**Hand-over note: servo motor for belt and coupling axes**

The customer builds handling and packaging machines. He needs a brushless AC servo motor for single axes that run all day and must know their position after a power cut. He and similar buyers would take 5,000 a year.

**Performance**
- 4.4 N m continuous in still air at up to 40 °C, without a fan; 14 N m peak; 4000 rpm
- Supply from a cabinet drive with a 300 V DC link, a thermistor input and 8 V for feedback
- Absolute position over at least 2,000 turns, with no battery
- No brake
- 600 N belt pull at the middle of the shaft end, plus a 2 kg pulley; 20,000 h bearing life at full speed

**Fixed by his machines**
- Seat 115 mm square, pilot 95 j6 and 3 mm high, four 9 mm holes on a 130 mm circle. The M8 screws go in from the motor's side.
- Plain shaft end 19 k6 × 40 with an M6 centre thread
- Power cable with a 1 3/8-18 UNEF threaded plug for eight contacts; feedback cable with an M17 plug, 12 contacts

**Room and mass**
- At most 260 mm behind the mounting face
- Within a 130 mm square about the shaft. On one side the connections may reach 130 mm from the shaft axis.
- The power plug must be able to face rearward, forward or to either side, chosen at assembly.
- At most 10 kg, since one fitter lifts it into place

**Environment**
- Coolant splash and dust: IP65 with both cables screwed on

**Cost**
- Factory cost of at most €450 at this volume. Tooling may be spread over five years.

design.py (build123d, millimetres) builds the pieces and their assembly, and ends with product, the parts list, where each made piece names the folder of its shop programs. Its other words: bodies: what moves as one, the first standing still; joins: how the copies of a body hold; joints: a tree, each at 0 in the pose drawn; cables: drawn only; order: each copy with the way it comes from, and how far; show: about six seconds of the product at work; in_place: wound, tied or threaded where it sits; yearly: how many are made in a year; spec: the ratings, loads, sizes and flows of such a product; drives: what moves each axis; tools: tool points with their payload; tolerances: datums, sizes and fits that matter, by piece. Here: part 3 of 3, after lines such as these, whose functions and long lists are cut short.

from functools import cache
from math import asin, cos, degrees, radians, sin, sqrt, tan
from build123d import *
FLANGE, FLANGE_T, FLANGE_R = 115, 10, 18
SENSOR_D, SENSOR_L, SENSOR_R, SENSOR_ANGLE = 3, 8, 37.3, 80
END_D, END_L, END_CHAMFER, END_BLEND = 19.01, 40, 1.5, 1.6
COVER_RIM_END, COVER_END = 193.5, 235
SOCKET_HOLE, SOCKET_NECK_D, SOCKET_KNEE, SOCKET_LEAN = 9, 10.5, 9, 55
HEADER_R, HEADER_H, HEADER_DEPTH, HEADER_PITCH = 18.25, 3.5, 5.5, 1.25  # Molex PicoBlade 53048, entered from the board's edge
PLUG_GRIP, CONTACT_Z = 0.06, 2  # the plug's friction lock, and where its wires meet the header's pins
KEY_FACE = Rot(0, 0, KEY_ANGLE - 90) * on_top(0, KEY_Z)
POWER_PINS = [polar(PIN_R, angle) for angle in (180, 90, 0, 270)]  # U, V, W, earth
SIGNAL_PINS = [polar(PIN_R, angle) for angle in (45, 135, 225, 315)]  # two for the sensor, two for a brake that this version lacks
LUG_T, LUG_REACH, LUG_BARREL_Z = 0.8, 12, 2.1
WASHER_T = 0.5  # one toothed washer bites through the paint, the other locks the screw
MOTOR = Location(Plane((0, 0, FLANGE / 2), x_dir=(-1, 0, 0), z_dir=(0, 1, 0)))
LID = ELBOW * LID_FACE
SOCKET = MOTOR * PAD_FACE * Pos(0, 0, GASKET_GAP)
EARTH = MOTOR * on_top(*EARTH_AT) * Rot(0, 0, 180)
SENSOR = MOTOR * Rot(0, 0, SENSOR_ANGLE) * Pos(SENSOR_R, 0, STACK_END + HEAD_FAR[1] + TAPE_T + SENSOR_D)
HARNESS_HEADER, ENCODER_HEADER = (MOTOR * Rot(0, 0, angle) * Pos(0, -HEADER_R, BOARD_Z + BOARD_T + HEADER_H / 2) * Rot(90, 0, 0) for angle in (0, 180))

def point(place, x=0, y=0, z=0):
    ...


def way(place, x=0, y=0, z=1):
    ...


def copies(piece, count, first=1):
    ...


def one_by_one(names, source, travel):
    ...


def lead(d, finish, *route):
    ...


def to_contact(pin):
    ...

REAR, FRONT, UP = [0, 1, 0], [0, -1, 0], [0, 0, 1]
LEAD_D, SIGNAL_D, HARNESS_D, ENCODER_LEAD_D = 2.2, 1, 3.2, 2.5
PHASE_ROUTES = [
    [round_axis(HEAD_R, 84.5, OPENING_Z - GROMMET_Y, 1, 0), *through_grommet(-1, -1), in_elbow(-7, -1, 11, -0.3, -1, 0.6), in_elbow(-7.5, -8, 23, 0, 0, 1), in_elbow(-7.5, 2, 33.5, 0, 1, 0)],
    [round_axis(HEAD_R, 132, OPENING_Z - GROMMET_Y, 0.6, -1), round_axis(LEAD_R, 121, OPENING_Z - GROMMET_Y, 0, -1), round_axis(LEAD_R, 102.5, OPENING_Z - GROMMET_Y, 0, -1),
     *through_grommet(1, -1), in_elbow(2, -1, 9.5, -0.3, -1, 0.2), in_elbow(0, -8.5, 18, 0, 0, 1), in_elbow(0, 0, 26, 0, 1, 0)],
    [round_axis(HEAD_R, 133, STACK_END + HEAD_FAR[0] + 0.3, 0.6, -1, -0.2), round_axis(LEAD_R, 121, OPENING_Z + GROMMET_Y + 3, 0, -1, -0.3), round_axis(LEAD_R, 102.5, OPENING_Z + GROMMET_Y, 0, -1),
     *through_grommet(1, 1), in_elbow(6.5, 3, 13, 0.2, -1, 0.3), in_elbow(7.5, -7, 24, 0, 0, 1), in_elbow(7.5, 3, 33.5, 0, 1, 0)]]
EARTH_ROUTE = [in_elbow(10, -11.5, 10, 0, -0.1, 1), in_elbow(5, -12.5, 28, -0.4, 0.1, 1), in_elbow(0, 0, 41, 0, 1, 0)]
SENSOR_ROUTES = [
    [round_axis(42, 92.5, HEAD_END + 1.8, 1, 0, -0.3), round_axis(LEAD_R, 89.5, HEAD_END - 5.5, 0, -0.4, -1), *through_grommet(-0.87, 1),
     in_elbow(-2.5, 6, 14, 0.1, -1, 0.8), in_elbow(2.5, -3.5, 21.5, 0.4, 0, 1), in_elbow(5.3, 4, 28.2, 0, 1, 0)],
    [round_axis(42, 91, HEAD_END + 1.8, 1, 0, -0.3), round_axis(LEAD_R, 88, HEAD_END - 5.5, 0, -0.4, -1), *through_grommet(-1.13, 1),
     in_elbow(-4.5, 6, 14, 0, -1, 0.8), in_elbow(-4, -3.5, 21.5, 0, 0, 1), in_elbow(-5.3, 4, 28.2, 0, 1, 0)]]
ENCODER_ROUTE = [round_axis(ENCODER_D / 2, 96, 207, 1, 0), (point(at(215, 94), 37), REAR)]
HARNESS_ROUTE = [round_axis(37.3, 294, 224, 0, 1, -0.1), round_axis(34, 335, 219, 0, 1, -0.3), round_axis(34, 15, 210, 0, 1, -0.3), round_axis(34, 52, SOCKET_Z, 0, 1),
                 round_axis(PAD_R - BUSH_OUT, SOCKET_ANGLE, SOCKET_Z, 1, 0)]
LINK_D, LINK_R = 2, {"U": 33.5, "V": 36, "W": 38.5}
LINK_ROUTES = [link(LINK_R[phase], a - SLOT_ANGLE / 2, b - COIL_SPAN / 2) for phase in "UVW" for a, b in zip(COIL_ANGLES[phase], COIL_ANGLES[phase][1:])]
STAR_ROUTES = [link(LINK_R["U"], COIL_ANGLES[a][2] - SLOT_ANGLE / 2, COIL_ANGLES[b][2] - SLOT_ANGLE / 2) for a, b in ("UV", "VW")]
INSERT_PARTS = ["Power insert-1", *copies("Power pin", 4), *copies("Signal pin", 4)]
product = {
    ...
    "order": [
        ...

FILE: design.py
        {"group": "encoder", "steps": [
            {"put": ["Encoder case-1", "Encoder hub-1"]},
            {"put": ["Torque arm-1"], "from": FRONT, "travel": 10},
            {"put": copies("Arm screw", 2), "from": FRONT, "travel": 12},
            {"group": "board", "steps": [{"put": ["Data board-1"]}, {"put": ["Board header-1", "Encoder header-1"], "from": REAR, "travel": 10}]},
            {"put": ["@board"], "from": REAR, "travel": 10},
            {"put": copies("Board screw", 4), "from": REAR, "travel": 12},
            {"put": ["Encoder plug-1"], "from": way(ENCODER_HEADER), "travel": 10}]},
        {"group": "cover", "steps": [
            {"put": ["Encoder cover-1"]},
            {"put": ["Socket gasket-1"], "from": way(SOCKET), "travel": 10},
            {"put": ["Socket body-1", "Socket bush-1", "Socket shell-1"], "from": way(SOCKET), "travel": 15},
            {"put": copies("Socket screw", 4), "from": way(SOCKET), "travel": 25}]},
        {"put": ["Housing-1"]},
        {"put": ["Stator pin-1"], "from": way(MOTOR * KEY_FACE), "travel": 15},
        {"put": ["@stator"], "from": FRONT, "travel": 160},
        {"put": ["Lead grommet-1"], "from": UP, "travel": 10},
        {"put": ["@drive end"], "from": FRONT, "travel": 200},
        {"put": copies("Shield screw", 4), "from": FRONT, "travel": 25},
        {"put": ["@rear end"], "from": REAR, "travel": 45},
        {"put": copies("Shield screw", 4, 5), "from": REAR, "travel": 40},
        {"put": ["Shaft seal-1"], "from": FRONT, "travel": 55},
        {"put": ["@encoder"], "from": REAR, "travel": 20},
        {"put": ["Encoder screw-1"], "from": REAR, "travel": 35},
        {"put": copies("Arm screw", 2, 3), "from": REAR, "travel": 40},
        {"put": ["Harness plug-1"], "from": way(HARNESS_HEADER), "travel": 10},
        {"put": ["Cover O-ring-1"], "from": REAR, "travel": 45},
        {"put": ["@cover"], "from": REAR, "travel": 45},
        {"put": copies("Sealing washer", 4), "from": REAR, "travel": 15},
        {"put": copies("Cover screw", 4), "from": REAR, "travel": 55},
        *one_by_one(["Toothed washer-1", "Earth lug-1", "Toothed washer-2", "Earth screw-1", "Foot gasket-1", "Elbow-1"], UP, 15),
        {"put": copies("Foot screw", 4), "from": UP, "travel": 65},
        {"put": ["Receptacle gasket-1"], "from": REAR, "travel": 10},
        {"put": ["Receptacle flange-1", "Receptacle shell-1"], "from": REAR, "travel": 20},
        {"put": copies("Elbow screw", 4, 3), "from": REAR, "travel": 35},
        {"put": INSERT_PARTS, "from": FRONT, "travel": 80},
        *one_by_one(["Lid gasket-1", "Elbow lid-1"], way(LID), 20),
        {"put": copies("Elbow screw", 2), "from": way(LID), "travel": 35},
        {"put": ["Rating plate-1"], "from": [1, 0, 0], "travel": 10},
        {"put": copies("Plate rivet", 2), "from": [1, 0, 0], "travel": 10},
        {"put": ["Warning sign-1"], "from": UP, "travel": 10},
    ],
    "show": [{"move": {"shaft": 90}, "seconds": 1}, {"move": {"shaft": -180}, "seconds": 1}, {"move": {"shaft": 1440}, "seconds": 3, "steady": True}, {"move": {"shaft": 1080}, "seconds": 1}],
    # Supply: the drive in the cabinet switches a 300 V link into U, V and W (11 A, 35 A at peak) and holds the fuses and the stop circuit.
    # U, V, W: power pins 1 to 3, 1.5 mm2 PTFE leads, crimped, to three coils in series each, joined in star. Earth: power pin 4 to the lug on the housing;
    # shields, cover, elbow, lid and receptacle take it by the bare metal seats that their screws clamp, which are masked from the paint.
    # Thermistor: signal pins 1 and 2, to the drive's temperature input. Signal pins 3 and 4 are kept for a brake.
    # Feedback: 8 V, 0.15 A from the drive, by the 12-pin socket and the harness to the data board, which gives the encoder 5 V, 0.12 A by its lead.
    "cables": [
        *[lead(LEAD_D, "black rubber", *route, *to_contact(pin)) for route, pin in zip(PHASE_ROUTES, POWER_PINS)],
        *[lead(LINK_D, "white rubber", *route) for route in LINK_ROUTES + STAR_ROUTES],
        lead(LEAD_D, "#7fae2e rubber", (point(EARTH, LUG_REACH, 0, WASHER_T + LUG_BARREL_Z), way(EARTH, 1, 0, 0)), *EARTH_ROUTE, *to_contact(POWER_PINS[3])),
        *[lead(SIGNAL_D, "white rubber", (point(SENSOR, side, SENSOR_L / 2, -SENSOR_D / 2), way(SENSOR, 0, 1, 0)), *route, *to_contact(pin))
          for side, route, pin in zip((-0.7, 0.7), SENSOR_ROUTES, SIGNAL_PINS)],
        lead(ENCODER_LEAD_D, "grey rubber", *ENCODER_ROUTE, *[(point(ENCODER_HEADER, z=z), way(ENCODER_HEADER, z=-1)) for z in (HEADER_DEPTH + 1, CONTACT_Z)]),
        lead(HARNESS_D, "grey rubber", *[(point(HARNESS_HEADER, z=z), way(HARNESS_HEADER)) for z in (CONTACT_Z, HEADER_DEPTH + 1)], *HARNESS_ROUTE,
             (point(SOCKET, z=SOCKET_KNEE), way(SOCKET))),
    ],
    "spec": {"grams": 8800, "volts": 300, "watts": 1840, "ip": 65, "size": [FLANGE, END_L + COVER_END, None], "mates": [["Front shield-1", "PCD 130"]],
             "loads": [{"on": "Shaft-1", "newtons": 600, "way": [0, 0, -1], "at": point(MOTOR, z=-END_L / 2)}, {"joint": "shaft", "newton_metres": 14}]},
}
